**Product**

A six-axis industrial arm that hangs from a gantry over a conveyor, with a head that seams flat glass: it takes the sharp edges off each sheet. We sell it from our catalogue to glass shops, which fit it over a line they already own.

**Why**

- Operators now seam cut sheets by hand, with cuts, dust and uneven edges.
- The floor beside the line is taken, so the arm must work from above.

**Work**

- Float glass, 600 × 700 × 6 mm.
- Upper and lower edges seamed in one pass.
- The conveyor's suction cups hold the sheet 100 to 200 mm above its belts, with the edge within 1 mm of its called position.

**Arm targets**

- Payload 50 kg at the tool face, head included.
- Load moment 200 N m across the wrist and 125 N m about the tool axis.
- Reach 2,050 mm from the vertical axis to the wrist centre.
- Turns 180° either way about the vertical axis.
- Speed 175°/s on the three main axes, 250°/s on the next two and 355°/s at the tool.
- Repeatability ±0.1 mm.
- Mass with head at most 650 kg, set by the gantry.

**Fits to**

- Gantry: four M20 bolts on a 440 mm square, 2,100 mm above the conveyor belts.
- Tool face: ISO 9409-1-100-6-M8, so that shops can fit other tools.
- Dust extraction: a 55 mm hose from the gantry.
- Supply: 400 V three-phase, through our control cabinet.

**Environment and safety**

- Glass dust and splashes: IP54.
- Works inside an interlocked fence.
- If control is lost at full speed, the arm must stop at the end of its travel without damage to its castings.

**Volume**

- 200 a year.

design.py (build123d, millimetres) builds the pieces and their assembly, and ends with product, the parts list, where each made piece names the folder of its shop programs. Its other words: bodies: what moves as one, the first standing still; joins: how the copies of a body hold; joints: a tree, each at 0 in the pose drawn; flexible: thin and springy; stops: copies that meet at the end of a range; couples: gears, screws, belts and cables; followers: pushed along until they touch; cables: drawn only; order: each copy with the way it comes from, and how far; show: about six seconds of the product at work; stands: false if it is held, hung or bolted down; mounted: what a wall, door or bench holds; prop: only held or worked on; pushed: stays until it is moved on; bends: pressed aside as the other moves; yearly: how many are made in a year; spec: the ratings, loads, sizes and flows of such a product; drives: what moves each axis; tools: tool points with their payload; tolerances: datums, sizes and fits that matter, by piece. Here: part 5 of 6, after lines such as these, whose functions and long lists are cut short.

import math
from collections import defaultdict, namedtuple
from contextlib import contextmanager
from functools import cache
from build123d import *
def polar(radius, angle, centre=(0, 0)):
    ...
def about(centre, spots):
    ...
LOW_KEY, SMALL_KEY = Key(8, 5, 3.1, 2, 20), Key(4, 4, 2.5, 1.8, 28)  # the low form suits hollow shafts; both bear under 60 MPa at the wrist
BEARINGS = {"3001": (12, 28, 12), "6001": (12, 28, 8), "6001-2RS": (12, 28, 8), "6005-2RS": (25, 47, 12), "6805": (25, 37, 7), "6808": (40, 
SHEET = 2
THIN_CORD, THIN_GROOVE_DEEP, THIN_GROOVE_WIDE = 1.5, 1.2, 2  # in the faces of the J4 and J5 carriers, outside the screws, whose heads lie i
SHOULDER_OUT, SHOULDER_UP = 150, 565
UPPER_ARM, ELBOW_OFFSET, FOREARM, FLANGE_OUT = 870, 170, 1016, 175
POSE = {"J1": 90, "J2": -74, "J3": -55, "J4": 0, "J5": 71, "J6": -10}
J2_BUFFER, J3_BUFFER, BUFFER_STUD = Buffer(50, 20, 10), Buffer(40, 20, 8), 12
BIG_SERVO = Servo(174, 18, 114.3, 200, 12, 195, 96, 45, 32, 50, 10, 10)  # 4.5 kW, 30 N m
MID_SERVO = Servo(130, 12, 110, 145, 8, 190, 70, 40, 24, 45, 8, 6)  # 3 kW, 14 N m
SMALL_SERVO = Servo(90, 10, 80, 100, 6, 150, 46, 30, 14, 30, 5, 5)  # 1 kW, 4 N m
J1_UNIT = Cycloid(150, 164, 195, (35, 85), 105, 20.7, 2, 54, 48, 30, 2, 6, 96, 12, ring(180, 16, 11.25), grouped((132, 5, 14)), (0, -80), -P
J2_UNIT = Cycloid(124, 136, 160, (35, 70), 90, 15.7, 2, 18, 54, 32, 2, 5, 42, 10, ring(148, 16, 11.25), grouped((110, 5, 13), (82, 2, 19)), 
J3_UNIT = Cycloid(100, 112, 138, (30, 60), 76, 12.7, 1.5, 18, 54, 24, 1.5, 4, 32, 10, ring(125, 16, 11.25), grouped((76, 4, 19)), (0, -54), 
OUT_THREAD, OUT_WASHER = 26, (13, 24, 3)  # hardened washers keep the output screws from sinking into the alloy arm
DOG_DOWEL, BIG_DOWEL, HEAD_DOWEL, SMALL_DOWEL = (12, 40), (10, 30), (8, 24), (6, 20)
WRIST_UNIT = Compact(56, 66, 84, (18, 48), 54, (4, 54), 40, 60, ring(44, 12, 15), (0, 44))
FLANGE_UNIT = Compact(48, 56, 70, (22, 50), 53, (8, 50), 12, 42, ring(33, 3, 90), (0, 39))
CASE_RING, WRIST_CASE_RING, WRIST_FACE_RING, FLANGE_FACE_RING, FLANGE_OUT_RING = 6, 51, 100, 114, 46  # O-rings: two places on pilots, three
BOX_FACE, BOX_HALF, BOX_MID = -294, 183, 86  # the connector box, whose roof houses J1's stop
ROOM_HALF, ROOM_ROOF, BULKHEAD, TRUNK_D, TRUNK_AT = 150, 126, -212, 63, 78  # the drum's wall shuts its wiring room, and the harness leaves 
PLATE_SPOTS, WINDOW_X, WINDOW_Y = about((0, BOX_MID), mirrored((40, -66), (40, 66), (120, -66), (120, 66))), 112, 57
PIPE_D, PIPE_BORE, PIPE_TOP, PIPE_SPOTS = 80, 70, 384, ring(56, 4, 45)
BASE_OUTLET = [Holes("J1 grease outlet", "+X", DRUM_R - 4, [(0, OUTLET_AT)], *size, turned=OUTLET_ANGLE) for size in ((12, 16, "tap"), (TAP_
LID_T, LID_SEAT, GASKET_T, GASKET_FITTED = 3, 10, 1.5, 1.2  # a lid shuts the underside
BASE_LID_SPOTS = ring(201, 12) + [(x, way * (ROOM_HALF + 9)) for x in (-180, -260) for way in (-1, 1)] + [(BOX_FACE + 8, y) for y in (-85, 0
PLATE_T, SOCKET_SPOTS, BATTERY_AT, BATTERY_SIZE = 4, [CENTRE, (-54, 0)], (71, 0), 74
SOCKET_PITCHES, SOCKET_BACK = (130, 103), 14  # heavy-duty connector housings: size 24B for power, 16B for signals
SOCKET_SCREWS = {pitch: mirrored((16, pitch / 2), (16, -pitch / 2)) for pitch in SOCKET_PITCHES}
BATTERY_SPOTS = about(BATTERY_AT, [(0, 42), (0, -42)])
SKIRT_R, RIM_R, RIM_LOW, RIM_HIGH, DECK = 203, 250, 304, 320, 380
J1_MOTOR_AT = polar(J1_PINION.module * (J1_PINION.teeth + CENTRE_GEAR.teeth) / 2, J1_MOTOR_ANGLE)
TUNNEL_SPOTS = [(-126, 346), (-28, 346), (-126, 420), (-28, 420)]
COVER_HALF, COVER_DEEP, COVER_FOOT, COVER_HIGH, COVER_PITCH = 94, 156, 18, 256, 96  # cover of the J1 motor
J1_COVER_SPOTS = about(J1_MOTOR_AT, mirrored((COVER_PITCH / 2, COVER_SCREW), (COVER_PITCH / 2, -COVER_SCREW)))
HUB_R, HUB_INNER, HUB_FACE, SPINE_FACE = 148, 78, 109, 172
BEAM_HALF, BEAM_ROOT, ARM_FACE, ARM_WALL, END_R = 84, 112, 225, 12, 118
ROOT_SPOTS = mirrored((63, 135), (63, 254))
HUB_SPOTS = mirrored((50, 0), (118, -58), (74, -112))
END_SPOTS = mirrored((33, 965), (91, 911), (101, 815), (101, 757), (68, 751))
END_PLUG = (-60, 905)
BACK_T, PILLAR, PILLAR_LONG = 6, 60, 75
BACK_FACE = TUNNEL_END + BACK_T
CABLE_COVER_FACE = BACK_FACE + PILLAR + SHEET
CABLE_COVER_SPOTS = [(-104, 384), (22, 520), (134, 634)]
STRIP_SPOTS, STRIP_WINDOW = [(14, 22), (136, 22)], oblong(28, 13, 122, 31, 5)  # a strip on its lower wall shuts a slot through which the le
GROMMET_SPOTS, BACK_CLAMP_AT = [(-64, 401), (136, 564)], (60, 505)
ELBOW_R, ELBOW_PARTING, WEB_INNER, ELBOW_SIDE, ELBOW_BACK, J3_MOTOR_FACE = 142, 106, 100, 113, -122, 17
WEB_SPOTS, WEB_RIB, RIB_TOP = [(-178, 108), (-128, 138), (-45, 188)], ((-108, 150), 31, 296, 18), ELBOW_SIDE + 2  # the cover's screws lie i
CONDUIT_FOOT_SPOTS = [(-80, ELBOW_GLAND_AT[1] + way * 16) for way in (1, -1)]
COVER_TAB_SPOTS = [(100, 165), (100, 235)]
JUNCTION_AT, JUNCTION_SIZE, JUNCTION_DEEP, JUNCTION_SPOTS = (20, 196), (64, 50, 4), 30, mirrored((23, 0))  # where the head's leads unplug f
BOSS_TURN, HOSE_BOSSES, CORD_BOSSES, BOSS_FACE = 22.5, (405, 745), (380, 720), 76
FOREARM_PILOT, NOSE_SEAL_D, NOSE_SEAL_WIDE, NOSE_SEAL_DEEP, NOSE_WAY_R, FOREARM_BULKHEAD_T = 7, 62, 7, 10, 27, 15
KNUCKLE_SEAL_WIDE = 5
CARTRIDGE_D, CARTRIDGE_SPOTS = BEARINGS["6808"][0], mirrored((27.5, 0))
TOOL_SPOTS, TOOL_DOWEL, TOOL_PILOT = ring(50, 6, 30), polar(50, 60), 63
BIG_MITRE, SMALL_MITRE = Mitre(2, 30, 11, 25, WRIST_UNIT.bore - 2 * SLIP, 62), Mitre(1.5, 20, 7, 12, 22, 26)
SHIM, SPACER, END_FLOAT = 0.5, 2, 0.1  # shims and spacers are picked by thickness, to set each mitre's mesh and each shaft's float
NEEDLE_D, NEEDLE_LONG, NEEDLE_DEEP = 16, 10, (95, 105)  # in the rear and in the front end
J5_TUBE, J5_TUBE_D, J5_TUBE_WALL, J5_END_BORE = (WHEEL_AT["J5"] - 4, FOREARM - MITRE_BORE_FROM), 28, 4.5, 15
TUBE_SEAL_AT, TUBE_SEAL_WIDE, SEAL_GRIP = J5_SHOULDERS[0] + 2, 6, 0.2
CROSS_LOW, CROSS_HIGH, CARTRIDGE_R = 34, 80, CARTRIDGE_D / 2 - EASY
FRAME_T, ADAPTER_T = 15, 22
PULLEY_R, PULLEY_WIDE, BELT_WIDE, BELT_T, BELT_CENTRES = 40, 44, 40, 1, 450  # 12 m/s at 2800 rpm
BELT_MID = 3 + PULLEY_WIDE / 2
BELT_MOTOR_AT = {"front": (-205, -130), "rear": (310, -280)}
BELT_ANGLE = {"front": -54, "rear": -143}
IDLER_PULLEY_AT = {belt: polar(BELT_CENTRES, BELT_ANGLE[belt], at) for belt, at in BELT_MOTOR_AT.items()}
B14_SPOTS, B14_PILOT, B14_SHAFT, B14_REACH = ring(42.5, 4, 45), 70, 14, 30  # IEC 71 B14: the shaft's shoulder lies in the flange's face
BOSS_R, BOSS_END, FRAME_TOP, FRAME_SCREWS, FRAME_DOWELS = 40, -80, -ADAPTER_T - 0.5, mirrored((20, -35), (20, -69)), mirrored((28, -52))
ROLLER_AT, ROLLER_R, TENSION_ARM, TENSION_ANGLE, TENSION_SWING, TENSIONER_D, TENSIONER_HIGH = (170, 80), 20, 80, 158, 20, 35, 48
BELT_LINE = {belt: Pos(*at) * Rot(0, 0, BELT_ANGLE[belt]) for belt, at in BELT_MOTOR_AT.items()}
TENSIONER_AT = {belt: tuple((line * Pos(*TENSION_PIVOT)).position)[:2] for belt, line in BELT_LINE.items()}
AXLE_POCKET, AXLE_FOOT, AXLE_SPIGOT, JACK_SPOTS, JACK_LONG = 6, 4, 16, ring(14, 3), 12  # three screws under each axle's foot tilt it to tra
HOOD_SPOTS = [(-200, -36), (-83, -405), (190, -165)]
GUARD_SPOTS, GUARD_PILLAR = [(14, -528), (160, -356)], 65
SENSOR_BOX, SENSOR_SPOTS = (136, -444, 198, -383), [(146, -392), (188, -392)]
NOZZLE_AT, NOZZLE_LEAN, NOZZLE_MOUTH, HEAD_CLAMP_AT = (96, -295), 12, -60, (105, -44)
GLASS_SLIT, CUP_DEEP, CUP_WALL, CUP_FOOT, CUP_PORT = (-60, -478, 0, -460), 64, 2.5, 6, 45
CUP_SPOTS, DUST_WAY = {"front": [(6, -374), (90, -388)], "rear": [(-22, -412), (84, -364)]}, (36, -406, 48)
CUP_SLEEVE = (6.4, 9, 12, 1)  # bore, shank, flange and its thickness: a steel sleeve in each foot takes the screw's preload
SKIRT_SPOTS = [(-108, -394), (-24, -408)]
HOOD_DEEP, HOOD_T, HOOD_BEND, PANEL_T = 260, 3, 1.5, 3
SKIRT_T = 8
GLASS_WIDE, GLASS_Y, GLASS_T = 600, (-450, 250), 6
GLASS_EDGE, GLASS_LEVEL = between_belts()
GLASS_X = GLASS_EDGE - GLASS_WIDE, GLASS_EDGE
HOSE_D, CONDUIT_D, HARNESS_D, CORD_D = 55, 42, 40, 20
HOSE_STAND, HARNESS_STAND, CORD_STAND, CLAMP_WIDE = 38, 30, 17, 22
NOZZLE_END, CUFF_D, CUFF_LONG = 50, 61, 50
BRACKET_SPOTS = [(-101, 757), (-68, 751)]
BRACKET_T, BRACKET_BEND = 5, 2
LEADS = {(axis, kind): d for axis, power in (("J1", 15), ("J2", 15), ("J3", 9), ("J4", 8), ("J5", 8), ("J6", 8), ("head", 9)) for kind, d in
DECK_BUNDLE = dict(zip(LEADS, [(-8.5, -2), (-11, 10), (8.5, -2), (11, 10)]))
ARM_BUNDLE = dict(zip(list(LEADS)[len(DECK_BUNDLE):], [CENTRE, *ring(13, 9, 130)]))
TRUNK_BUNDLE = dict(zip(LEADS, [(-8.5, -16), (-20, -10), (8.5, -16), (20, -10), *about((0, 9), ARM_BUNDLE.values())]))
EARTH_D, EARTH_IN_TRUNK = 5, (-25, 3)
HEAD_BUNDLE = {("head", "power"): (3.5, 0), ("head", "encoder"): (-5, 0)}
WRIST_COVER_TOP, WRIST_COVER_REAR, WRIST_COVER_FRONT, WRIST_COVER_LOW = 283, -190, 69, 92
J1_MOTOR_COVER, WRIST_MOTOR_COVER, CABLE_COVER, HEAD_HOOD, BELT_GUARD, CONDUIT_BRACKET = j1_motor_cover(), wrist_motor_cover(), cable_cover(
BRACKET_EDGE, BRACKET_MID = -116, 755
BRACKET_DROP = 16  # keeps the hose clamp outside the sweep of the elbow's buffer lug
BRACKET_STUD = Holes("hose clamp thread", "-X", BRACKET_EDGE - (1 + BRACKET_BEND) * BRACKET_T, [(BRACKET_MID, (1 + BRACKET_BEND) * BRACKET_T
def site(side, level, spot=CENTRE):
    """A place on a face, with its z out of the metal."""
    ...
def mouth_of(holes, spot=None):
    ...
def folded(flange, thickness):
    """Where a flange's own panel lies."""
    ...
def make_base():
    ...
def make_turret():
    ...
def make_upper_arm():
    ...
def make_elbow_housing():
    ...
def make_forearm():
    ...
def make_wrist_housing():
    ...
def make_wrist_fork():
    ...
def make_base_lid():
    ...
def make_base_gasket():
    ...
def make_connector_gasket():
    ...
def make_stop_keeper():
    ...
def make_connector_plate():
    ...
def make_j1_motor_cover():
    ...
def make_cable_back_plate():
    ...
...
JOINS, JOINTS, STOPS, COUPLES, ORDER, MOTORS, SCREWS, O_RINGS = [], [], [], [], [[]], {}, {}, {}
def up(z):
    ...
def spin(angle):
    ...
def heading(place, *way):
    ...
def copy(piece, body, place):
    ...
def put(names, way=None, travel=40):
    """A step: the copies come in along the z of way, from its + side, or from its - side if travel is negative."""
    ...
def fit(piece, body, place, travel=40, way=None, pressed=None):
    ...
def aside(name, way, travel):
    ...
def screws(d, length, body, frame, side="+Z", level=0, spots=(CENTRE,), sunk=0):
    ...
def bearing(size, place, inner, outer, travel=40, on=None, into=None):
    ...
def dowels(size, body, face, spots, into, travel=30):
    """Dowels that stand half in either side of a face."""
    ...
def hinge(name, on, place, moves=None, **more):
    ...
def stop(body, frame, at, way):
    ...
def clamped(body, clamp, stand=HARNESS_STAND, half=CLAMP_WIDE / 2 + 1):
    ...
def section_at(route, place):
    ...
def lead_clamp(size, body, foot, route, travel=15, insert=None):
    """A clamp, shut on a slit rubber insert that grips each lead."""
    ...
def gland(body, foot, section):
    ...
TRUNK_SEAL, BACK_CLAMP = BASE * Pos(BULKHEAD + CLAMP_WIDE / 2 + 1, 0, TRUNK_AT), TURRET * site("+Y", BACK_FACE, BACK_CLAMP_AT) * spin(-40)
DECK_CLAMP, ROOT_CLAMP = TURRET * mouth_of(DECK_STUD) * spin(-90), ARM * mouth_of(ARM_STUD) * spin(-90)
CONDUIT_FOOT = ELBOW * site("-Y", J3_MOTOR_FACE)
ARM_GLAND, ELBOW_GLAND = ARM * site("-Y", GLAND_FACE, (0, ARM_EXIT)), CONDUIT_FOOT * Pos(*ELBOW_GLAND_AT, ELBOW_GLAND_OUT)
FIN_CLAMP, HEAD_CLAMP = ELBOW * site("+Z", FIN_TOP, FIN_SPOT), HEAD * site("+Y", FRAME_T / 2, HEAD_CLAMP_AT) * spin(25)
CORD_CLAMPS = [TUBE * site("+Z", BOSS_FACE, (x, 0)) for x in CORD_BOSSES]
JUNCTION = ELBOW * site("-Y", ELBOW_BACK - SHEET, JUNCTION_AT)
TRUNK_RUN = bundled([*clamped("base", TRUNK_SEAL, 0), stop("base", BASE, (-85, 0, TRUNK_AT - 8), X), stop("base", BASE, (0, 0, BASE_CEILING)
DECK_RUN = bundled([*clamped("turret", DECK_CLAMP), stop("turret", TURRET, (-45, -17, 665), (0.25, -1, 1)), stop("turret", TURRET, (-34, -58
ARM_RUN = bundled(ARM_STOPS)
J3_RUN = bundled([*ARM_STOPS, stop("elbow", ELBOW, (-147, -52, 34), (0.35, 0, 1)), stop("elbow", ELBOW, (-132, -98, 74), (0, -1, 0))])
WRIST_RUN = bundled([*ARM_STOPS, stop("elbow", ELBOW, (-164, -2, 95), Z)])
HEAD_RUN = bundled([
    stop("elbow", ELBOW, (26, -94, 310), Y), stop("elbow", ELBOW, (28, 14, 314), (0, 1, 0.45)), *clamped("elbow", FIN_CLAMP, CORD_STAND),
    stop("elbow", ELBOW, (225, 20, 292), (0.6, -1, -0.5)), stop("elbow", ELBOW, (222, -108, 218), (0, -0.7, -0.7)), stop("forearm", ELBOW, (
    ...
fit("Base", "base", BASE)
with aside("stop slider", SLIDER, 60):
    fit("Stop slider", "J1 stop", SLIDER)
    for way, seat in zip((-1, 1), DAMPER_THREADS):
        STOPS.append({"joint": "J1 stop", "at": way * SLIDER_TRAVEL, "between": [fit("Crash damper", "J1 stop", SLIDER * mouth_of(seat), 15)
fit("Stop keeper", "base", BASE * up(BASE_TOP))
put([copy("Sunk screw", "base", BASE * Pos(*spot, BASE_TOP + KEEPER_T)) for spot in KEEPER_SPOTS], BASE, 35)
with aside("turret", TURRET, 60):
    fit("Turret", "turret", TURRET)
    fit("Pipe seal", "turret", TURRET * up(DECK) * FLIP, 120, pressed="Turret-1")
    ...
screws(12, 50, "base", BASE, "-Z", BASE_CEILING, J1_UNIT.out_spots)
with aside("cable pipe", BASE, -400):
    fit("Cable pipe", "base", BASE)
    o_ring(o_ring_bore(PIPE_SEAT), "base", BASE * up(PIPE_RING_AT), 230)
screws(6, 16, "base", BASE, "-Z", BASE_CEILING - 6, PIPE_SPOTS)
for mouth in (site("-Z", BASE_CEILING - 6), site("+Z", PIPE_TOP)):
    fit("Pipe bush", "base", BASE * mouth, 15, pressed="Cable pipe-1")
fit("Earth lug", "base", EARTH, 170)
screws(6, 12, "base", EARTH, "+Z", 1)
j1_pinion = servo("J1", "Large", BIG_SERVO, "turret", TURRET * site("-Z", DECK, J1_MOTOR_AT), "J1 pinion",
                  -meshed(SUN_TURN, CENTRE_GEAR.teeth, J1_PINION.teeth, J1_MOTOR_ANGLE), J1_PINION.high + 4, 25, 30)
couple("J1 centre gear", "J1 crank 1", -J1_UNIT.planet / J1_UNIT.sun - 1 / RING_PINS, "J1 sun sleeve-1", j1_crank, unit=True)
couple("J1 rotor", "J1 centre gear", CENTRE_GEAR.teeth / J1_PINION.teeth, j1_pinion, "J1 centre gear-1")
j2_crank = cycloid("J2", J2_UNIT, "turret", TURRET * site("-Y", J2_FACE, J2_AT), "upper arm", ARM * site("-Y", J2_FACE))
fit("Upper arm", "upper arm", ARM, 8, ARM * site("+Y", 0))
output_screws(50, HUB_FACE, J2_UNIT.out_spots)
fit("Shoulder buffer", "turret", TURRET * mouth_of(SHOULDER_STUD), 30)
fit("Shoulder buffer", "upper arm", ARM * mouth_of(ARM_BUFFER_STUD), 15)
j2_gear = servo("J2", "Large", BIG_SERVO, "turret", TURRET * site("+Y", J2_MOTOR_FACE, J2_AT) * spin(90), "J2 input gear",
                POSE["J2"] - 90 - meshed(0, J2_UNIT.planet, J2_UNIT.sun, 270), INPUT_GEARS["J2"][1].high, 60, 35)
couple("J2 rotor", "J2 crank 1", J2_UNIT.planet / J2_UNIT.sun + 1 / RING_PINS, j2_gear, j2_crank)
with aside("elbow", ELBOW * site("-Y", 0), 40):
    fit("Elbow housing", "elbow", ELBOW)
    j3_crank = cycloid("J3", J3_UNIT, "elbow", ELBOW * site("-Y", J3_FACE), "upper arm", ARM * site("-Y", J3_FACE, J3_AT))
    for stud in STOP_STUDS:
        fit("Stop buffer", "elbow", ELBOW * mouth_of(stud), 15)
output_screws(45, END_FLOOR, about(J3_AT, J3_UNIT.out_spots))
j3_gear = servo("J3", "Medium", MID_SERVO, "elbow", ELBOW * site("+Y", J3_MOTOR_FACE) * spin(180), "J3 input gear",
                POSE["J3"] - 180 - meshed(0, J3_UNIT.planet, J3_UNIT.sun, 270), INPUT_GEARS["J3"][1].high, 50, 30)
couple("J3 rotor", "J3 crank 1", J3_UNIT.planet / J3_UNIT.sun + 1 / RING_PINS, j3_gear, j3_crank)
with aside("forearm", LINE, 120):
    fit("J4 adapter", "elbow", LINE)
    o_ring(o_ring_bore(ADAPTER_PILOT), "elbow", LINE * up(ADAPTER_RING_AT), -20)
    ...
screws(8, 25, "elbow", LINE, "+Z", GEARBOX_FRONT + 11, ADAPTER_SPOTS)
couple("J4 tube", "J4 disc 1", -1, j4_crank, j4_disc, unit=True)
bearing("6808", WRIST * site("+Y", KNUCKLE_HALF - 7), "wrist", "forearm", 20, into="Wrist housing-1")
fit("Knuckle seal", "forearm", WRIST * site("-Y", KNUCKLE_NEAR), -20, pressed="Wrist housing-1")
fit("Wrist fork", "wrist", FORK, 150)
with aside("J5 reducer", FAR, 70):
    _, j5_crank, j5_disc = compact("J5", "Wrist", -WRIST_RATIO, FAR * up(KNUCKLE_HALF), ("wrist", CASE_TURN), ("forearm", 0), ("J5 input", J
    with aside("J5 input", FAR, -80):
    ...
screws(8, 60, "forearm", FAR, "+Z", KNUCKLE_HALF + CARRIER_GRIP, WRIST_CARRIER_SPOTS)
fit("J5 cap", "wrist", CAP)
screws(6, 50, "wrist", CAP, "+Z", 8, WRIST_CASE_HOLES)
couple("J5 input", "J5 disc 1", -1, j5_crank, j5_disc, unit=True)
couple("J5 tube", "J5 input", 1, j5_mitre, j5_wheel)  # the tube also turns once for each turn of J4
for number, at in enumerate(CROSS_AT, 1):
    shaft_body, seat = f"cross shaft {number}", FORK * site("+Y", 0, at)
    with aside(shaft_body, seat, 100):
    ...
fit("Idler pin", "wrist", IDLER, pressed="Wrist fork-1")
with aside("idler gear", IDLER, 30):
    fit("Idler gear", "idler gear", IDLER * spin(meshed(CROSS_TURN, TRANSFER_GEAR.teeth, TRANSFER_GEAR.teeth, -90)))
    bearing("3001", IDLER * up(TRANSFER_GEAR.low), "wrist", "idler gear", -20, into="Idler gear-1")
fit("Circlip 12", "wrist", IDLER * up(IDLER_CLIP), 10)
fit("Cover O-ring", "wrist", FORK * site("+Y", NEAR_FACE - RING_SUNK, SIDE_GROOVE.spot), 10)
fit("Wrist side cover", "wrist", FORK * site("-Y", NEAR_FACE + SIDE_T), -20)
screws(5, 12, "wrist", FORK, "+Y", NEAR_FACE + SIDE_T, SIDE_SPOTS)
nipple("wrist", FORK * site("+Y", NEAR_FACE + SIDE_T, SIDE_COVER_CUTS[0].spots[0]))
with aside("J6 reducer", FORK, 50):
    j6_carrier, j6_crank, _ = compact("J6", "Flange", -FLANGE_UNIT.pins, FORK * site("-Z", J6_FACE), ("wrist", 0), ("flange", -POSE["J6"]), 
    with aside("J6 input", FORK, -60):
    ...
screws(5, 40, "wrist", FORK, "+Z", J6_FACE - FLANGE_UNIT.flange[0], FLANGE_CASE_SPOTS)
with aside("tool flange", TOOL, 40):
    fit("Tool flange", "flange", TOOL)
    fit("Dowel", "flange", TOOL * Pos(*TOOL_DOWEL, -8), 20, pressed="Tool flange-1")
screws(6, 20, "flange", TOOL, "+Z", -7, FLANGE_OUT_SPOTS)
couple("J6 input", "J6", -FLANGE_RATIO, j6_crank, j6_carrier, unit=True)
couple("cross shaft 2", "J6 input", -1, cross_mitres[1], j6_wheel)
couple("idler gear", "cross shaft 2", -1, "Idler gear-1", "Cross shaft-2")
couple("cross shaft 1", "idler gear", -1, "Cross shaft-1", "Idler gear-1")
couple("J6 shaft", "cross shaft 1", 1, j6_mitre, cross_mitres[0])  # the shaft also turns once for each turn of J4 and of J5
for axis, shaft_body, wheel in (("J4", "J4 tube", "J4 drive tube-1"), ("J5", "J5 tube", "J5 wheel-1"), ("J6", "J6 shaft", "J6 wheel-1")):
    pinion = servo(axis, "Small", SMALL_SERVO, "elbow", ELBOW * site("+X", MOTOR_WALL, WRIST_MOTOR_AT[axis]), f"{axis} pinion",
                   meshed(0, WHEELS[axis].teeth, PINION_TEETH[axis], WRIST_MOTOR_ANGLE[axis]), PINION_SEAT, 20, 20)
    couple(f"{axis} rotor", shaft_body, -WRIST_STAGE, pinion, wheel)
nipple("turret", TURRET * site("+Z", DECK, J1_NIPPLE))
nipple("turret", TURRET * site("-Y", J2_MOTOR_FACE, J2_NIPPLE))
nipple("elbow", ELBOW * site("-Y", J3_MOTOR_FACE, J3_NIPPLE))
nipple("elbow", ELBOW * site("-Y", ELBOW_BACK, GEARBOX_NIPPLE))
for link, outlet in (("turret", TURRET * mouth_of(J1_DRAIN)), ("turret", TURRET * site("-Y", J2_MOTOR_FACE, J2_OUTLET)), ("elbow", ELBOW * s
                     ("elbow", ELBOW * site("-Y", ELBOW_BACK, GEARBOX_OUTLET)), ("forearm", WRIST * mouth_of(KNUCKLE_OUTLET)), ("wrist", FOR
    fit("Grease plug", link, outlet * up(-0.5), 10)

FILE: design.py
fit("Outlet plug", "base", BASE * mouth_of(BASE_OUTLET[0]) * up(-1), 15)
PLATE = BASE * site("-X", BOX_FACE - GASKET_FITTED, (0, BOX_MID))
BATTERY = PLATE * Pos(*BATTERY_AT, PLATE_T)
fit("Connector gasket", "base", PLATE * up(-GASKET_FITTED))
with aside("connector plate", PLATE, 80):
    fit("Connector plate", "base", PLATE)
    for socket, spot, pitch in zip(("Base socket", "Signal socket"), SOCKET_SPOTS, SOCKET_PITCHES):
        fit(socket, "base", PLATE * Pos(*spot, PLATE_T))
        screws(4, 8, "base", PLATE, "+Z", PLATE_T + 4, about(spot, SOCKET_SCREWS[pitch]))
    fit("Battery box", "base", BATTERY, 80)
    put([copy("Battery cell", "base", BATTERY * Pos(*spot, -57.5)) for spot in CELL_SPOTS], PLATE, 70)
    fit("Battery lid", "base", BATTERY)
    screws(4, 12, "base", PLATE, "+Z", PLATE_T + 8, BATTERY_SPOTS)
screws(6, 16, "base", BASE, "-X", BOX_FACE - GASKET_FITTED - PLATE_T, PLATE_SPOTS)
fit("Trunk insert", "base", section_at(TRUNK_RUN, TRUNK_SEAL * Pos(-CLAMP_WIDE / 2, 0, 0)), 40, pressed="Base-1")
fit("Base gasket", "base", BASE * up(LID_SEAT - GASKET_T), -30)
fit("Base lid", "base", BASE * up(LID_SEAT - GASKET_FITTED - LID_T), -30)
screws(5, 12, "base", BASE, "-Z", LID_SEAT - GASKET_FITTED - LID_T, BASE_LID_SPOTS)
lead_clamp("Harness", "turret", DECK_CLAMP, DECK_RUN, insert="Deck")
ORDER[-1][-1] = {"put": ORDER[-1][-1]["put"], "path": [[far * v for v in heading(way)] for way, far in ((DECK_CLAMP, 12), (TURRET, 150))]}  # down beside the J1 motor, then into its thread
lead_clamp("Harness", "upper arm", ROOT_CLAMP, ARM_RUN, 120)
gland("upper arm", ARM_GLAND, section_at(ARM_RUN, ARM_GLAND))
fit("Conduit bracket", "elbow", CONDUIT_FOOT, 200, ELBOW * site("-X", 0))
screws(6, 16, "elbow", CONDUIT_FOOT, "+Z", BRACKET_T, CONDUIT_FOOT_SPOTS)
gland("elbow", ELBOW_GLAND, section_at(ARM_RUN, ELBOW_GLAND * up(CLAMP_WIDE)))

fit("J1 motor cover", "turret", TURRET * site("+X", J1_MOTOR_AT[0] - COVER_HALF - 2 * SHEET, (J1_MOTOR_AT[1], DECK)), 280, TURRET)
screws(6, 12, "turret", TURRET, "+Z", DECK + SHEET, J1_COVER_SPOTS)
fit("Hub cover", "upper arm", ARM * site("-Y", SPINE_FACE + SHEET), -70)
screws(6, 12, "upper arm", ARM, "+Y", SPINE_FACE + SHEET, HUB_SPOTS)
JOINS.append([fit("Hub grommet", "upper arm", ARM * site("+Y", SPINE_FACE + SHEET), 10), "Hub cover-1", "snap"])
COVERS = ARM * site("-Y", ARM_FACE + LID_T)
fit("Arm root cover", "upper arm", COVERS, -20)
fit("Arm end cover", "upper arm", COVERS, -20)
screws(6, 12, "upper arm", ARM, "+Y", ARM_FACE + LID_T, ROOT_SPOTS + [spot for spot in END_SPOTS if spot not in BRACKET_SPOTS])
JOINS.append([fit("Blanking plug", "upper arm", ARM * site("+Y", ARM_FACE + LID_T, END_PLUG), 10), "Arm end cover-1", "snap"])
ARM_CLAMP = ARM * site("-X", BRACKET_STUD.level, (ARM_FACE + LID_T - BRACKET_BEND * BRACKET_T - BRACKET_DROP, BRACKET_MID)) * spin(90)
with aside("hose bracket", COVERS, -60):
    fit("Hose bracket", "upper arm", COVERS * up(-BRACKET_T))
    fit("Hose clamp", "upper arm", ARM_CLAMP, 15)
    fit("Nut M8", "upper arm", ARM_CLAMP * up(-BRACKET_T - 4), -10)
screws(6, 16, "upper arm", ARM, "+Y", ARM_FACE + LID_T + BRACKET_T, BRACKET_SPOTS)
with aside("cable back plate", BACK_CLAMP, 20):
    fit("Cable back plate", "turret", TURRET * site("-Y", BACK_FACE))
    lead_clamp("Harness", "turret", BACK_CLAMP, ARM_RUN)
    fit("Nut M8", "turret", BACK_CLAMP * up(-BACK_T - 4), -10)
screws(6, 16, "turret", TURRET, "+Y", BACK_FACE, TUNNEL_SPOTS)
JOINS += [[fit("Grommet", "turret", TURRET * site("+Y", BACK_FACE, spot), 10), "Cable back plate-1", "snap"] for spot in GROMMET_SPOTS]
put([copy("Short pillar", "turret", TURRET * site("+Y", BACK_FACE, spot)) for spot in CABLE_COVER_SPOTS], TURRET * site("+Y", 0))
CABLE_TRAY = TURRET * site("-Y", CABLE_COVER_FACE)
LOWER_WALL = CABLE_TRAY * folded(CABLE_COVER.flanges[-1], SHEET)
with aside("cable cover", CABLE_TRAY, -80):
    fit("Cable cover", "turret", CABLE_TRAY)
    for spot in STRIP_SPOTS:
        fit("Clinch nut", "turret", LOWER_WALL * site("+Z", SHEET, spot), 10, pressed="Cable cover-1")
    fit("Cable cover strip", "turret", LOWER_WALL * up(-SHEET), -10)
    screws(6, 10, "turret", LOWER_WALL, "-Z", -SHEET, STRIP_SPOTS)
screws(6, 12, "turret", TURRET, "+Y", CABLE_COVER_FACE, CABLE_COVER_SPOTS)
with aside("wrist motor cover", LINE, -280):
    fit("Wrist motor cover", "elbow", ELBOW * up(WRIST_COVER_TOP - SHEET))
    for side, level, spots in (("-Y", WEB_INNER - SHEET, WEB_SPOTS), ("+Y", ELBOW_BACK, about(JUNCTION_AT, JUNCTION_SPOTS))):
        for spot in spots:
            fit("Clinch nut", "elbow", ELBOW * site(side, level, spot), 10, pressed="Wrist motor cover-1")
screws(6, 16, "elbow", ELBOW, "+Y", RIB_TOP - 8, WEB_SPOTS)
screws(6, 10, "elbow", ELBOW, "-Y", ELBOW_BACK - SHEET, COVER_TAB_SPOTS)
fit("Junction box", "elbow", JUNCTION)
screws(6, 40, "elbow", JUNCTION, "+Z", JUNCTION_DEEP, JUNCTION_SPOTS)
for (_, kind), mouth in JUNCTION_SOCKETS.items():
    fit(f"Plug M{HEAD_PLUGS[kind]}", "elbow", JUNCTION * mouth, 12)
HOSE_CLAMPS = [TUBE * site("+Y", BOSS_FACE, (x, 0)) for x in HOSE_BOSSES]
put([copy("Hose clamp", "forearm", place) for place in HOSE_CLAMPS], HOSE_CLAMPS[0], 15)
for link, foot in (("elbow", FIN_CLAMP), *(("forearm", place) for place in CORD_CLAMPS)):
    lead_clamp("Cable", link, foot, HEAD_RUN)

# ---------------------------------------------------------------- the seaming head, which works inside the cell's interlocked fence
with aside("head frame", HEAD, -30):
    fit("Head adapter", "flange", HEAD)
    dowels(HEAD_DOWEL, "flange", FRONT * up(-FRAME_T), FRAME_DOWELS, "Head adapter-1")
    fit("Head frame", "flange", FRONT * up(-FRAME_T), 80)
    screws(8, 30, "flange", FRONT, "+Z", 0, FRAME_SCREWS)
screws(8, 30, "flange", HEAD, "-Z", -ADAPTER_T, TOOL_SPOTS)
for belt, side, way, box_turn in (("front", "-Y", 1, -90), ("rear", "+Y", -1, 180)):
    drive, idler = (HEAD * site(side, -way * FRAME_T / 2, at[belt]) for at in (BELT_MOTOR_AT, IDLER_PULLEY_AT))
    driven, free = f"{belt} belt", f"{belt} idler"
    housing = drive * up(-FRAME_T) * spin(box_turn)
    MOTORS[driven] = {"by": put([copy("Belt motor housing", "flange", housing), copy("Belt motor shaft", driven, drive * up(-FRAME_T))], drive, -50)}
    for end, mouth in BELT_MOTOR_SOCKETS.items():  # the last plug of the chain bridges the thermistors' loop
        MOTORS[driven][end] = housing * mouth
        fit("Plug M16", "flange", housing * mouth, 12)
    screws(6, 20, "flange", drive, "+Z", -6.5, B14_SPOTS)
    pulley = fit("Drive pulley", driven, drive)
    fit("Washer 5x20", driven, drive * up(16))
    screws(5, 12, driven, drive, "+Z", 17.5)
    with aside(free, idler, 30):
        wheel = fit("Idler pulley", free, idler)
        bearing("6001-2RS", idler * up(3), "flange", free, -20, into=wheel)
        bearing("6001-2RS", idler * up(PULLEY_WIDE - 5), "flange", free, 20, into=wheel)
        fit("Idler axle", "flange", idler, -60)
        fit("Circlip 12", "flange", idler * up(PULLEY_WIDE + 3), 10)
    put([copy("Tracking screw", "flange", idler * site("-Z", -AXLE_FOOT - JACK_LONG, spot)) for spot in JACK_SPOTS], idler, -15)
    screws(8, 16, "flange", idler, "-Z", -FRAME_T)
    hinge(driven, "flange", drive * up(-FRAME_T))
    hinge(free, "flange", idler * up(7))
    arm, rolling = f"{belt} tensioner", f"{belt} roller"
    pivot = HEAD * site(side, -way * FRAME_T / 2, TENSIONER_AT[belt]) * spin(way * (BELT_ANGLE[belt] + TENSION_ANGLE))
    *halves, roller = put([copy("Tensioner body", "flange", pivot), copy("Tensioner arm", arm, pivot), copy("Tensioner roller", rolling, pivot * Pos(TENSION_ARM, 0))], pivot, 60)
    screws(8, 25, "flange", pivot, "-Z", -FRAME_T)
    hinge(arm, "flange", pivot * up(TENSIONER_HIGH - 10), range=[-TENSION_SWING, TENSION_SWING], holds_by="load")  # swung back by hand to change the belt
    STOPS += [{"joint": arm, "at": end, "between": halves[::-1]} for end in (-TENSION_SWING, TENSION_SWING)]
    hinge(rolling, arm, pivot * Pos(TENSION_ARM, 0, BELT_MID))
    loop = fit("Abrasive belt", "flange", HEAD * site("-Y", -way * (FRAME_T / 2 + BELT_MID)) * BELT_LINE[belt], 60, drive)
    COUPLES += [{"follows": body, "drive": driven, "between": [turned, pulley], "belt": loop} for body, turned in ((free, wheel), (rolling, roller))]
    fit(f"{belt.title()} dust cup", "flange", HEAD * site("-Y", -way * FRAME_T / 2), 70, drive)
    put([copy("Cup sleeve", "flange", HEAD * site(side, -way * FRAME_T / 2, spot)) for spot in CUP_SPOTS[belt]], drive, CUP_DEEP + 5)
    screws(6, 16, "flange", HEAD, side, -way * (FRAME_T / 2 + CUP_FOOT + CUP_SLEEVE[3]), CUP_SPOTS[belt], CUP_DEEP)
lead_clamp("Cable", "flange", HEAD_CLAMP, HEAD_RUN)
NOZZLE_CLAMP = FRONT * Pos(*NOZZLE_AT) * spin(90 - NOZZLE_LEAN)
NOZZLE = NOZZLE_CLAMP * site("+X", 0, (0, HOSE_STAND))
JOINS.append([fit("Hose clamp", "flange", NOZZLE_CLAMP, 15), fit("Dust nozzle", "flange", NOZZLE, 80), "clamp"])
fit("Hose cuff", "flange", NOZZLE * up(NOZZLE_END - CUFF_LONG / 2), 30, pressed="Dust nozzle-1")
JOINS += [[fit("Hose clip", "flange", NOZZLE * up(NOZZLE_END + z), 50), "Hose cuff-1", "clamp"] for z in (-18, 9)]
put([copy(f"{size} pillar", "flange", FRONT * Pos(*spot)) for size, spots in (("Short", SENSOR_SPOTS), ("Guard", GUARD_SPOTS), ("Long", HOOD_SPOTS)) for spot in spots], FRONT)
SENSOR = FRONT * up(PILLAR)
fit("Glass sensor", "flange", SENSOR)
screws(6, 30, "flange", SENSOR, "+Z", 18, SENSOR_SPOTS)
fit("Belt guard", "flange", FRONT * up(GUARD_PILLAR), 100)
screws(6, 12, "flange", FRONT, "+Z", GUARD_PILLAR + SHEET, GUARD_SPOTS)
fit("Plug M12", "flange", SENSOR * SENSOR_SOCKET, 12)
HOOD = FRONT * up(PILLAR_LONG)
with aside("hood", FRONT, 280):
    fit("Head hood", "flange", HOOD)
    JOINS.append([fit("Window panel", "flange", HOOD * up(-PANEL_T), -280), "Head hood-1", "glue"])
    fit("Dust skirt", "flange", HOOD * up(HOOD_T))
    screws(5, 20, "flange", HOOD, "+Z", HOOD_T + SKIRT_T, SKIRT_SPOTS)
    put([copy("Lock nut M5", "flange", HOOD * Pos(*spot) * FLIP) for spot in SKIRT_SPOTS], HOOD, -12)
screws(6, 12, "flange", HOOD, "+Z", HOOD_T, HOOD_SPOTS)


# ---------------------------------------------------------------- the sheet on the conveyor's lifting cup
GLASS = HEAD * Pos(sum(GLASS_X) / 2, sum(GLASS_Y) / 2, GLASS_LEVEL)
JOINS.append([fit("Glass sheet", "base", GLASS, 150, HEAD * site("-X", 0)), "Lifting cup-1", "rests"])  # several cups hold it by vacuum
ORDER[0].insert(-1, {"put": [copy("Lifting cup", "base", GLASS)], "from": [0, -1, 0], "travel": 100})


def at_edge(x, y, turned):
    wrist = (TURRET.inverse() * HEAD * Pos(*polar(-GLASS_X[1], turned, (x, y)), FLANGE_OUT)).position
    out, down, chord = math.hypot(wrist.X, wrist.Y) - SHOULDER_OUT, wrist.Z - SHOULDER_UP, math.hypot(FOREARM, ELBOW_OFFSET)
    span, toward, swing = math.hypot(out, down), math.degrees(math.atan2(out, down)), -(math.degrees(math.atan2(-wrist.Y, wrist.X)) % 360)
    corner = lambda a, b: math.degrees(math.acos((a * a + span * span - b * b) / (2 * a * span)))
    lean, pitch = toward - corner(UPPER_ARM, chord), toward + corner(chord, UPPER_ARM) - math.degrees(math.atan2(FOREARM, ELBOW_OFFSET))
    return {axis: round(angle, 2) for axis, angle in (("J1", swing), ("J2", lean - POSE["J2"]), ("J3", lean - pitch - POSE["J3"]), ("J5", 90 + pitch - POSE["J5"]), ("J6", -turned - swing))}


(LEFT, RIGHT), BACK = GLASS_X, GLASS_Y[1]
SEAM = [(RIGHT, BACK * k / 3, 0) for k in (1, 2, 3)] + [(RIGHT, BACK, 45)] + [(RIGHT + (LEFT - RIGHT) * k / 8, BACK, 90) for k in range(9)] + [(LEFT, BACK, 135)] + [(LEFT, BACK - 80 * k, 180) for k in range(5)]


# ================================================================ cables
def leaving(body, mouth):
    return stop(body, mouth, (0, 0, PLUG_LONG), Z)


def entering(body, mouth):
    return stop(body, mouth, (0, 0, PLUG_LONG), (0, 0, -1))


def beside(route, offset):
    """A lead's own line in a bundle."""
    return [stop(body, section, offset, Z) for body, section in route]


# Where leads run alone, from their bundle's end to their plug.
BRANCHES = {
    ("J1", "power"): [stop("turret", TURRET, (-43, -125, 641), (-0.35, -0.45, -1))], ("J1", "encoder"): [stop("turret", TURRET, (-26, -94, 672), (-0.1, -0.5, -1))],
    ("J2", "power"): [stop("turret", TURRET, (1, -140, 585), (0.25, -0.45, -1)), stop("turret", TURRET, (62, -287, 470), (0.6, -1, 0.7))],
    ("J2", "encoder"): [stop("turret", TURRET, (23, -130, 603), (0.5, -1, -1)), stop("turret", TURRET, (99, -246, 460), (0.7, -1, -0.7))],
    ("head", "power"): [stop("elbow", ELBOW, (-60, -148, 92), (1, 0, 0.1))], ("head", "encoder"): [stop("elbow", ELBOW, (-62, -142, 104), (1, 0, 0.1))]}
HEAD_ENDS = {"power": [stop("flange", HEAD, (280, -60, -72), (1, -0.6, -0.4)), entering("flange", MOTORS["rear belt"]["in"])],
             "encoder": [stop("flange", HEAD, (208, -96, -120), (0.1, -0.2, -1)), stop("flange", HEAD, (224, -98, -300), (0.1, 0, -1)),
                         stop("flange", HEAD, (246, -86, -388), (0.05, 0.05, -1)), entering("flange", SENSOR * SENSOR_SOCKET)]}


def from_socket(socket, offset):
    """A lead starts at the back of a socket, level with its hole in the base's seal."""
    x, y, _ = (PLATE.inverse() * TRUNK_RUN[0][1] * Pos(*offset)).position
    return stop("base", PLATE, (SOCKET_SPOTS[socket][0] + max(-13, min(x, 13)), y, PLATE_T - SOCKET_BACK), (0, 0, -1))


def lead(axis, kind):
    """From a socket on the base to a motor's plug or to the junction box."""
    name = axis, kind
    start = from_socket(kind == "encoder", TRUNK_BUNDLE[name])
    run = beside(DECK_RUN, DECK_BUNDLE[name]) if name in DECK_BUNDLE else beside(J3_RUN if axis in ("J3", "head") else WRIST_RUN, ARM_BUNDLE[name])
    end = entering("elbow", JUNCTION * JUNCTION_SOCKETS["in", kind]) if axis == "head" else entering(MOTORS[axis]["body"], MOTORS[axis][kind])
    return {"d": LEADS[name], "finish": "black rubber", "through": [start, *beside(TRUNK_RUN, TRUNK_BUNDLE[name]), *run, *BRANCHES.get(name, ()), end]}


def head_lead(kind):
    """From the junction box along the forearm to the belt motors or to the sensor."""
    line = [leaving("elbow", JUNCTION * JUNCTION_SOCKETS["out", kind]), *beside(HEAD_RUN, HEAD_BUNDLE["head", kind]), *HEAD_ENDS[kind]]
    return {"d": LEADS["head", kind], "finish": "black rubber" if kind == "power" else "grey rubber", "through": line}


DUST_HOSE = [
    stop("base", TURRET, (-200, 330, 0), (-0.3, -0.3, 1)), stop("base", TURRET, (-250, 245, 150), (-0.4, -0.8, 1)), stop("turret", TURRET, (-322, 60, 385), (-0.05, -0.5, 1)),
    stop("turret", TURRET, (-306, -30, 600), (0.2, -0.4, 1)), stop("turret", TURRET, (-225, -85, 674), (1, -0.4, 0.05)), stop("turret", TURRET, (-130, -105, 728), (0.35, 0.2, 1)),
    stop("turret", TURRET, (-130, -20, 812), (-0.15, 1, 0.05)),
    stop("turret", TURRET, (-152, 66, 720), (-0.15, 0.05, -1)), stop("turret", TURRET, (-156, 66, 565), (0, 0.1, -1)), stop("upper arm", ARM, (-180, 135, 350), (-0.3, 0.4, 1)),
    stop("upper arm", ARM, (-166, 188, 530), Z), *(stop("upper arm", ARM_CLAMP, (x, 0, HOSE_STAND), (-1, 0, 0)) for x in (20, -20)),
    stop("elbow", ELBOW, (-190, 178, -70), (-0.75, -0.05, 0.66)), stop("elbow", ELBOW, (-268, 158, 122), (0.05, 0, 1)), stop("elbow", ELBOW, (-172, 152, 279), (0.85, 0, 0.5)),
    stop("elbow", ELBOW, (39, 150, 289), (1, 0, -0.25)), stop("elbow", ELBOW, (225, 140, 228), (1, -0.15, -0.22)),
    *(at for place in HOSE_CLAMPS for at in clamped("forearm", place, HOSE_STAND, 20)),
    stop("wrist", FORK, (-60, 136, -8), (1, 0.1, 0)), stop("flange", HEAD, (110, -125, 222), (1, 0.2, 0.1)), stop("flange", HEAD, (245, -85, 140), (0.1, 0.3, -1)),
    stop("flange", HEAD, (160, -46, -12), (-0.7, 0, -0.75)), *(stop("flange", NOZZLE, (0, 0, NOZZLE_END + z), (0, 0, -1)) for z in (CUFF_LONG / 2, 0))]


def copies(piece, shape):
    return [place * shape for place in PLACES[piece]]


if __name__ == "__main__":
    assembly = Compound(children=[
        *copies("Base", make_base()),  # Base
        *copies("Stop slider", make_stop_slider()),  # Stop slider
        *copies("Crash damper", make_crash_damper()),  # Crash damper
        *copies("Stop keeper", make_stop_keeper()),  # Stop keeper
        *copies("Sunk screw", make_sunk_screw(10, 30)),  # Sunk screw
        *copies("Stop dog", make_stop_dog()),  # Stop dog
        *copies("Dowel 12x40", make_pin(*DOG_DOWEL)),  # Dowel 12x40
        *copies("Turret", make_turret()),  # Turret
        *copies("Pipe seal", make_lip_seal(PIPE_D, 100, 10)),  # Pipe seal
        *copies("J1 centre gear", make_j1_centre_gear()),  # J1 centre gear
        *copies("J1 sun sleeve", make_sun_sleeve()),  # J1 sun sleeve
        *copies("Bearing 6820 inner ring", make_inner_ring("6820")),  # Bearing 6820 inner ring
        *copies("Bearing 6820 outer ring", make_outer_ring("6820")),  # Bearing 6820 outer ring
        *copies("J1 reducer case", make_cycloid_case(J1_UNIT)),  # J1 reducer case
        *copies("J1 reducer carrier", make_cycloid_carrier(J1_UNIT)),  # J1 reducer carrier
        *copies("J1 reducer seal", make_lip_seal(2 * J1_UNIT.carrier, 2 * J1_UNIT.carrier + 14, 7)),  # J1 reducer seal
        *copies("J1 reducer main bearing", make_cycloid_bearing(J1_UNIT)),  # J1 reducer main bearing
        *copies("J1 reducer crank", make_cycloid_crank(J1_UNIT)),  # J1 reducer crank
        *copies("J1 reducer disc", make_cycloid_disc(J1_UNIT)),  # J1 reducer disc
        *copies("Bearing 6819 inner ring", make_inner_ring("6819")),  # Bearing 6819 inner ring
        *copies("Bearing 6819 outer ring", make_outer_ring("6819")),  # Bearing 6819 outer ring
        *copies("Dowel 10x30", make_pin(*BIG_DOWEL)),  # Dowel 10x30
        *copies("O-ring 324", make_o_ring(324)),  # O-ring 324
        *copies("O-ring 240", make_o_ring(240)),  # O-ring 240
        *copies("Cable pipe", make_cable_pipe()),  # Cable pipe
        *copies("O-ring 86", make_o_ring(86)),  # O-ring 86
        *copies("Earth lug", make_earth_lug()),  # Earth lug
        *copies("Large servo stator", make_servo_stator(BIG_SERVO)),  # Large servo stator
        *copies("Large servo case", make_servo_case(BIG_SERVO)),  # Large servo case
        *copies("Large servo brake", make_servo_brake(BIG_SERVO)),  # Large servo brake
        *copies("Large servo encoder cap", make_servo_encoder_cap(BIG_SERVO)),  # Large servo encoder cap
        *copies("Large servo encoder board", make_servo_encoder_board(BIG_SERVO)),  # Large servo encoder board
        *copies("Large servo rotor", make_servo_rotor(BIG_SERVO)),  # Large servo rotor
        *copies("O-ring 110", make_o_ring(110)),  # O-ring 110
        *copies("J1 pinion", make_j1_pinion()),  # J1 pinion
        *copies("Washer 10x40", make_ring(10.5, 40, 4)),  # Washer 10x40
        *copies("Plug M40", make_plug(40)),  # Plug M40
        *copies("Plug M23", make_plug(23)),  # Plug M23
        *copies("Plug M12", make_plug(12)),  # Plug M12
        *copies("J2 reducer case", make_cycloid_case(J2_UNIT)),  # J2 reducer case
        *copies("J2 reducer carrier", make_cycloid_carrier(J2_UNIT)),  # J2 reducer carrier
        *copies("J2 reducer seal", make_lip_seal(2 * J2_UNIT.carrier, 2 * J2_UNIT.carrier + 14, 7)),  # J2 reducer seal
        *copies("J2 reducer main bearing", make_cycloid_bearing(J2_UNIT)),  # J2 reducer main bearing
        *copies("J2 reducer crank", make_cycloid_crank(J2_UNIT)),  # J2 reducer crank
        *copies("J2 reducer disc", make_cycloid_disc(J2_UNIT)),  # J2 reducer disc
        *copies("O-ring 268", make_o_ring(268)),  # O-ring 268
        *copies("O-ring 46", make_o_ring(46)),  # O-ring 46
        *copies("O-ring 36", make_o_ring(36)),  # O-ring 36
        *copies("Upper arm", make_upper_arm()),  # Upper arm
        *copies("Washer 13x24", make_ring(*OUT_WASHER)),  # Washer 13x24
        *copies("Shoulder buffer", make_buffer(J2_BUFFER)),  # Shoulder buffer
        *copies("Stop buffer", make_buffer(J3_BUFFER)),  # Stop buffer
        *copies("J2 input gear", make_j2_input_gear()),  # J2 input gear

        *copies("Elbow housing", make_elbow_housing()),  # Elbow housing
        *copies("J3 reducer case", make_cycloid_case(J3_UNIT)),  # J3 reducer case
        *copies("J3 reducer carrier", make_cycloid_carrier(J3_UNIT)),  # J3 reducer carrier
        *copies("J3 reducer seal", make_lip_seal(2 * J3_UNIT.carrier, 2 * J3_UNIT.carrier + 14, 7)),  # J3 reducer seal
        *copies("J3 reducer main bearing", make_cycloid_bearing(J3_UNIT)),  # J3 reducer main bearing
        *copies("J3 reducer crank", make_cycloid_crank(J3_UNIT)),  # J3 reducer crank
        *copies("J3 reducer disc", make_cycloid_disc(J3_UNIT)),  # J3 reducer disc
        *copies("O-ring 220", make_o_ring(220)),  # O-ring 220
        *copies("O-ring 28", make_o_ring(28)),  # O-ring 28
        *copies("Medium servo stator", make_servo_stator(MID_SERVO)),  # Medium servo stator
        *copies("Medium servo case", make_servo_case(MID_SERVO)),  # Medium servo case
        *copies("Medium servo brake", make_servo_brake(MID_SERVO)),  # Medium servo brake
        *copies("Medium servo encoder cap", make_servo_encoder_cap(MID_SERVO)),  # Medium servo encoder cap
        *copies("Medium servo encoder board", make_servo_encoder_board(MID_SERVO)),  # Medium servo encoder board
        *copies("Medium servo rotor", make_servo_rotor(MID_SERVO)),  # Medium servo rotor
        *copies("O-ring 106", make_o_ring(106)),  # O-ring 106
        *copies("J3 input gear", make_j3_input_gear()),  # J3 input gear
        *copies("Plug M16", make_plug(16)),  # Plug M16
        *copies("J4 adapter", make_j4_adapter()),  # J4 adapter
        *copies("O-ring 146", make_o_ring(146)),  # O-ring 146
        *copies("Dowel 6x20", make_pin(*SMALL_DOWEL)),  # Dowel 6x20
        *copies("Wrist reducer case", make_compact_case(WRIST_UNIT)),  # Wrist reducer case
        *copies("Wrist reducer carrier", make_compact_carrier(WRIST_UNIT)),  # Wrist reducer carrier
        *copies("Wrist reducer crank", make_compact_crank(WRIST_UNIT)),  # Wrist reducer crank
        *copies("Wrist reducer disc", make_compact_disc(WRIST_UNIT)),  # Wrist reducer disc
        *copies("Wrist reducer main bearing", make_compact_bearing(WRIST_UNIT)),  # Wrist reducer main bearing
        *copies("Wrist reducer seal", make_compact_seal(WRIST_UNIT)),  # Wrist reducer seal
        *copies("O-ring 128", make_o_ring(128)),  # O-ring 128
        *copies("O-ring 100", make_o_ring(WRIST_FACE_RING, THIN_CORD)),  # O-ring 100
        *copies("J4 drive tube", make_j4_drive_tube()),  # J4 drive tube
        *copies("Tube seal", make_lip_seal(J5_TUBE_D, BEARINGS["6805"][1] + SEAL_GRIP, TUBE_SEAL_WIDE)),  # Tube seal
        *copies("Key 8x20", make_key(LOW_KEY)),  # Key 8x20
        *copies("Bearing 6805 inner ring", make_inner_ring("6805")),  # Bearing 6805 inner ring
        *copies("Bearing 6805 outer ring", make_outer_ring("6805")),  # Bearing 6805 outer ring
        *copies("Circlip 40", make_circlip(40)),  # Circlip 40
        *copies("Forearm", make_forearm()),  # Forearm
        *copies("Nose seal", make_lip_seal(WRIST_UNIT.bore, NOSE_SEAL_D + SEAL_GRIP, NOSE_SEAL_WIDE)),  # Nose seal
        *copies("J5 drive tube", make_j5_drive_tube()),  # J5 drive tube
        *copies("J5 rear end", make_j5_rear_end()),  # J5 rear end
        *copies("J5 front end", make_j5_front_end()),  # J5 front end
        *copies("Needle bearing", make_ring(12.04, NEEDLE_D, NEEDLE_LONG)),  # Needle bearing
        *copies("Set screw", make_set_screw(5, 8)),  # Set screw
        *copies("Neck cartridge", make_neck_cartridge()),  # Neck cartridge
        *copies("Neck sleeve", make_neck_sleeve()),  # Neck sleeve
        *copies("Bearing 6005-2RS inner ring", make_inner_ring("6005-2RS")),  # Bearing 6005-2RS inner ring
        *copies("Bearing 6005-2RS outer ring", make_outer_ring("6005-2RS")),  # Bearing 6005-2RS outer ring
        *copies("O-ring 62", make_o_ring(62)),  # O-ring 62
        *copies("Support ring", make_ring(25.1, 28.5, SPACER)),  # Support ring
        *copies("Large mitre gear", make_mitre_gear(BIG_MITRE)),  # Large mitre gear
        *copies("J6 drive shaft", make_j6_drive_shaft()),  # J6 drive shaft
        *copies("Small mitre gear", make_mitre_gear(SMALL_MITRE)),  # Small mitre gear
        *copies("Cross pin", make_pin(4, 22)),  # Cross pin
        *copies("Thrust washer", make_ring(12.1, 22, SPACER)),  # Thrust washer
        *copies("Setting washer", make_ring(12.1, 21, SPACER)),  # Setting washer
        *copies("J5 wheel", make_j5_wheel()),  # J5 wheel
        *copies("Circlip 25", make_circlip(25)),  # Circlip 25
        *copies("J6 wheel", make_j6_wheel()),  # J6 wheel
        *copies("Wrist housing", make_wrist_housing()),  # Wrist housing
        *copies("Bearing 6808 inner ring", make_inner_ring("6808")),  # Bearing 6808 inner ring
        *copies("Bearing 6808 outer ring", make_outer_ring("6808")),  # Bearing 6808 outer ring
        *copies("Knuckle seal", make_lip_seal(CARTRIDGE_D, BEARINGS["6808"][1] + SEAL_GRIP, KNUCKLE_SEAL_WIDE)),  # Knuckle seal
        *copies("Wrist fork", make_wrist_fork()),  # Wrist fork
        *copies("J5 input shaft", make_j5_input_shaft()),  # J5 input shaft
        *copies("J5 cap", make_j5_cap()),  # J5 cap
        *copies("Cross cartridge", make_cross_cartridge()),  # Cross cartridge
        *copies("Cross sleeve", make_cross_sleeve()),  # Cross sleeve
        *copies("Bearing 6001 inner ring", make_inner_ring("6001")),  # Bearing 6001 inner ring
        *copies("Bearing 6001 outer ring", make_outer_ring("6001")),  # Bearing 6001 outer ring
        *copies("Cross shaft", make_cross_shaft()),  # Cross shaft
        *copies("Spacer sleeve", make_ring(12.1, 16, CROSS_LOW - SMALL_MITRE.back)),  # Spacer sleeve
        *copies("Shim ring", make_ring(40.1, 50, SHIM)),  # Shim ring
        *copies("Circlip 12", make_circlip(12)),  # Circlip 12
        *copies("Idler pin", make_idler_pin()),  # Idler pin
        *copies("Idler gear", make_idler_gear()),  # Idler gear
        *copies("Bearing 3001 inner ring", make_inner_ring("3001")),  # Bearing 3001 inner ring
        *copies("Bearing 3001 outer ring", make_outer_ring("3001")),  # Bearing 3001 outer ring
        *copies("Cover O-ring", make_cover_o_ring()),  # Cover O-ring
        *copies("Wrist side cover", make_wrist_side_cover()),  # Wrist side cover
        *copies("Grease nipple", make_grease_nipple()),  # Grease nipple
        *copies("Flange reducer case", make_compact_case(FLANGE_UNIT)),  # Flange reducer case
        *copies("Flange reducer carrier", make_compact_carrier(FLANGE_UNIT)),  # Flange reducer carrier
        *copies("Flange reducer crank", make_compact_crank(FLANGE_UNIT)),  # Flange reducer crank
        *copies("Flange reducer disc", make_compact_disc(FLANGE_UNIT)),  # Flange reducer disc
        *copies("Flange reducer main bearing", make_compact_bearing(FLANGE_UNIT)),  # Flange reducer main bearing
        *copies("Flange reducer seal", make_compact_seal(FLANGE_UNIT)),  # Flange reducer seal
        *copies("O-ring 114", make_o_ring(114)),  # O-ring 114
        *copies("J6 input shaft", make_j6_input_shaft()),  # J6 input shaft
        *copies("Key 4x28", make_key(SMALL_KEY)),  # Key 4x28
        *copies("Tool flange", make_tool_flange()),  # Tool flange
        *copies("Small servo stator", make_servo_stator(SMALL_SERVO)),  # Small servo stator
        *copies("Small servo case", make_servo_case(SMALL_SERVO)),  # Small servo case
        *copies("Small servo brake", make_servo_brake(SMALL_SERVO)),  # Small servo brake
        *copies("Small servo encoder cap", make_servo_encoder_cap(SMALL_SERVO)),  # Small servo encoder cap
        *copies("Small servo encoder board", make_servo_encoder_board(SMALL_SERVO)),  # Small servo encoder board
        *copies("Small servo rotor", make_servo_rotor(SMALL_SERVO)),  # Small servo rotor
        *copies("O-ring 76", make_o_ring(76)),  # O-ring 76
        *copies("J4 pinion", make_j4_pinion()),  # J4 pinion
        *copies("J5 pinion", make_j5_pinion()),  # J5 pinion
        *copies("J6 pinion", make_j6_pinion()),  # J6 pinion
        *copies("Grease plug", make_set_screw(6, 6)),  # Grease plug
        *copies("Outlet plug", make_set_screw(12, 12)),  # Outlet plug
        *copies("Connector gasket", make_connector_gasket()),  # Connector gasket
        *copies("Connector plate", make_connector_plate()),  # Connector plate
        *copies("Base socket", make_base_socket(SOCKET_PITCHES[0])),  # Base socket
        *copies("Signal socket", make_base_socket(SOCKET_PITCHES[1])),  # Signal socket
        *copies("Battery box", make_battery_box()),  # Battery box
        *copies("Battery cell", make_cell()),  # Battery cell
        *copies("Battery lid", make_battery_lid()),  # Battery lid
        *copies("Pipe bush", make_pipe_bush()),  # Pipe bush
        *copies("Trunk insert", make_insert(TRUNK_D, TRUNK_BUNDLE, EARTH_IN_TRUNK, 1.5)),  # Trunk insert
        *copies("Base gasket", make_base_gasket()),  # Base gasket
        *copies("Base lid", make_base_lid()),  # Base lid
        *copies("Harness clamp", make_clamp(HARNESS_D, HARNESS_STAND)),  # Harness clamp
        *copies("Deck insert", make_insert(HARNESS_D, DECK_BUNDLE)),  # Deck insert
        *copies("Harness insert", make_insert(HARNESS_D, ARM_BUNDLE)),  # Harness insert
        *copies("Conduit gland", make_conduit_gland()),  # Conduit gland
        *copies("Conduit bracket", make_conduit_bracket()),  # Conduit bracket
        *copies("J1 motor cover", make_j1_motor_cover()),  # J1 motor cover
        *copies("Hub cover", make_hub_cover()),  # Hub cover
        *copies("Hub grommet", make_grommet(SHEET)),  # Hub grommet
        *copies("Arm root cover", make_arm_root_cover()),  # Arm root cover
        *copies("Arm end cover", make_arm_end_cover()),  # Arm end cover
        *copies("Blanking plug", make_blanking_plug()),  # Blanking plug
        *copies("Hose bracket", make_hose_bracket()),  # Hose bracket
        *copies("Hose clamp", make_clamp(HOSE_D, HOSE_STAND, 32)),  # Hose clamp
        *copies("Nut M8", make_nut(8, 13, 4)),  # Nut M8
        *copies("Cable back plate", make_cable_back_plate()),  # Cable back plate
        *copies("Grommet", make_grommet(BACK_T)),  # Grommet
        *copies("Short pillar", make_pillar(PILLAR)),  # Short pillar
        *copies("Cable cover", make_cable_cover()),  # Cable cover
        *copies("Cable cover strip", make_cable_cover_strip()),  # Cable cover strip
        *copies("Wrist motor cover", make_wrist_motor_cover()),  # Wrist motor cover
        *copies("Clinch nut", make_clinch_nut()),  # Clinch nut
        *copies("Junction box", make_junction_box()),  # Junction box
        *copies("Cable clamp", make_clamp(CORD_D, CORD_STAND)),  # Cable clamp
        *copies("Cable insert", make_insert(CORD_D, HEAD_BUNDLE)),  # Cable insert
        *copies("Dowel", make_pin(8, 16)),  # Dowel
        *copies("Head frame", make_head_frame()),  # Head frame
        *copies("Head adapter", make_head_adapter()),  # Head adapter
        *copies("Dowel 8x24", make_pin(*HEAD_DOWEL)),  # Dowel 8x24
        *copies("Belt motor housing", make_belt_motor_housing()),  # Belt motor housing
        *copies("Belt motor shaft", make_belt_motor_shaft()),  # Belt motor shaft
        *copies("Drive pulley", make_drive_pulley()),  # Drive pulley
        *copies("Washer 5x20", make_ring(5.3, 20, 1.5)),  # Washer 5x20
        *copies("Idler pulley", make_idler_pulley()),  # Idler pulley
        *copies("Bearing 6001-2RS inner ring", make_inner_ring("6001-2RS")),  # Bearing 6001-2RS inner ring
        *copies("Bearing 6001-2RS outer ring", make_outer_ring("6001-2RS")),  # Bearing 6001-2RS outer ring
        *copies("Idler axle", make_idler_axle()),  # Idler axle
        *copies("Tracking screw", make_set_screw(5, JACK_LONG)),  # Tracking screw
        *copies("Tensioner body", make_tensioner_body()),  # Tensioner body
        *copies("Tensioner arm", make_tensioner_arm()),  # Tensioner arm
        *copies("Tensioner roller", make_tensioner_roller()),  # Tensioner roller
        *copies("Abrasive belt", make_abrasive_belt()),  # Abrasive belt
        *copies("Front dust cup", make_front_dust_cup()),  # Front dust cup
        *copies("Cup sleeve", make_cup_sleeve()),  # Cup sleeve
        *copies("Rear dust cup", make_rear_dust_cup()),  # Rear dust cup
        *copies("Dust nozzle", make_dust_nozzle()),  # Dust nozzle
        *copies("Hose cuff", make_ring(HOSE_D - 0.1, CUFF_D, CUFF_LONG)),  # Hose cuff
        *copies("Hose clip", make_hose_clip()),  # Hose clip
        *copies("Guard pillar", make_pillar(GUARD_PILLAR)),  # Guard pillar
        *copies("Long pillar", make_pillar(PILLAR_LONG)),  # Long pillar
        *copies("Belt guard", make_belt_guard()),  # Belt guard
        *copies("Glass sensor", make_glass_sensor()),  # Glass sensor
        *copies("Head hood", make_head_hood()),  # Head hood
        *copies("Window panel", make_window_panel()),  # Window panel
        *copies("Dust skirt", make_dust_skirt()),  # Dust skirt
        *copies("Lock nut M5", make_lock_nut_m5()),  # Lock nut M5
        *copies("Glass sheet", make_glass_sheet()),  # Glass sheet
        *copies("Lifting cup", make_lifting_cup()),  # Lifting cup
        *copies("Screw M4x8", make_screw(4, 8)),  # Screw M4x8
        *copies("Screw M4x12", make_screw(4, 12)),  # Screw M4x12
        *copies("Screw M5x12", make_screw(5, 12)),  # Screw M5x12
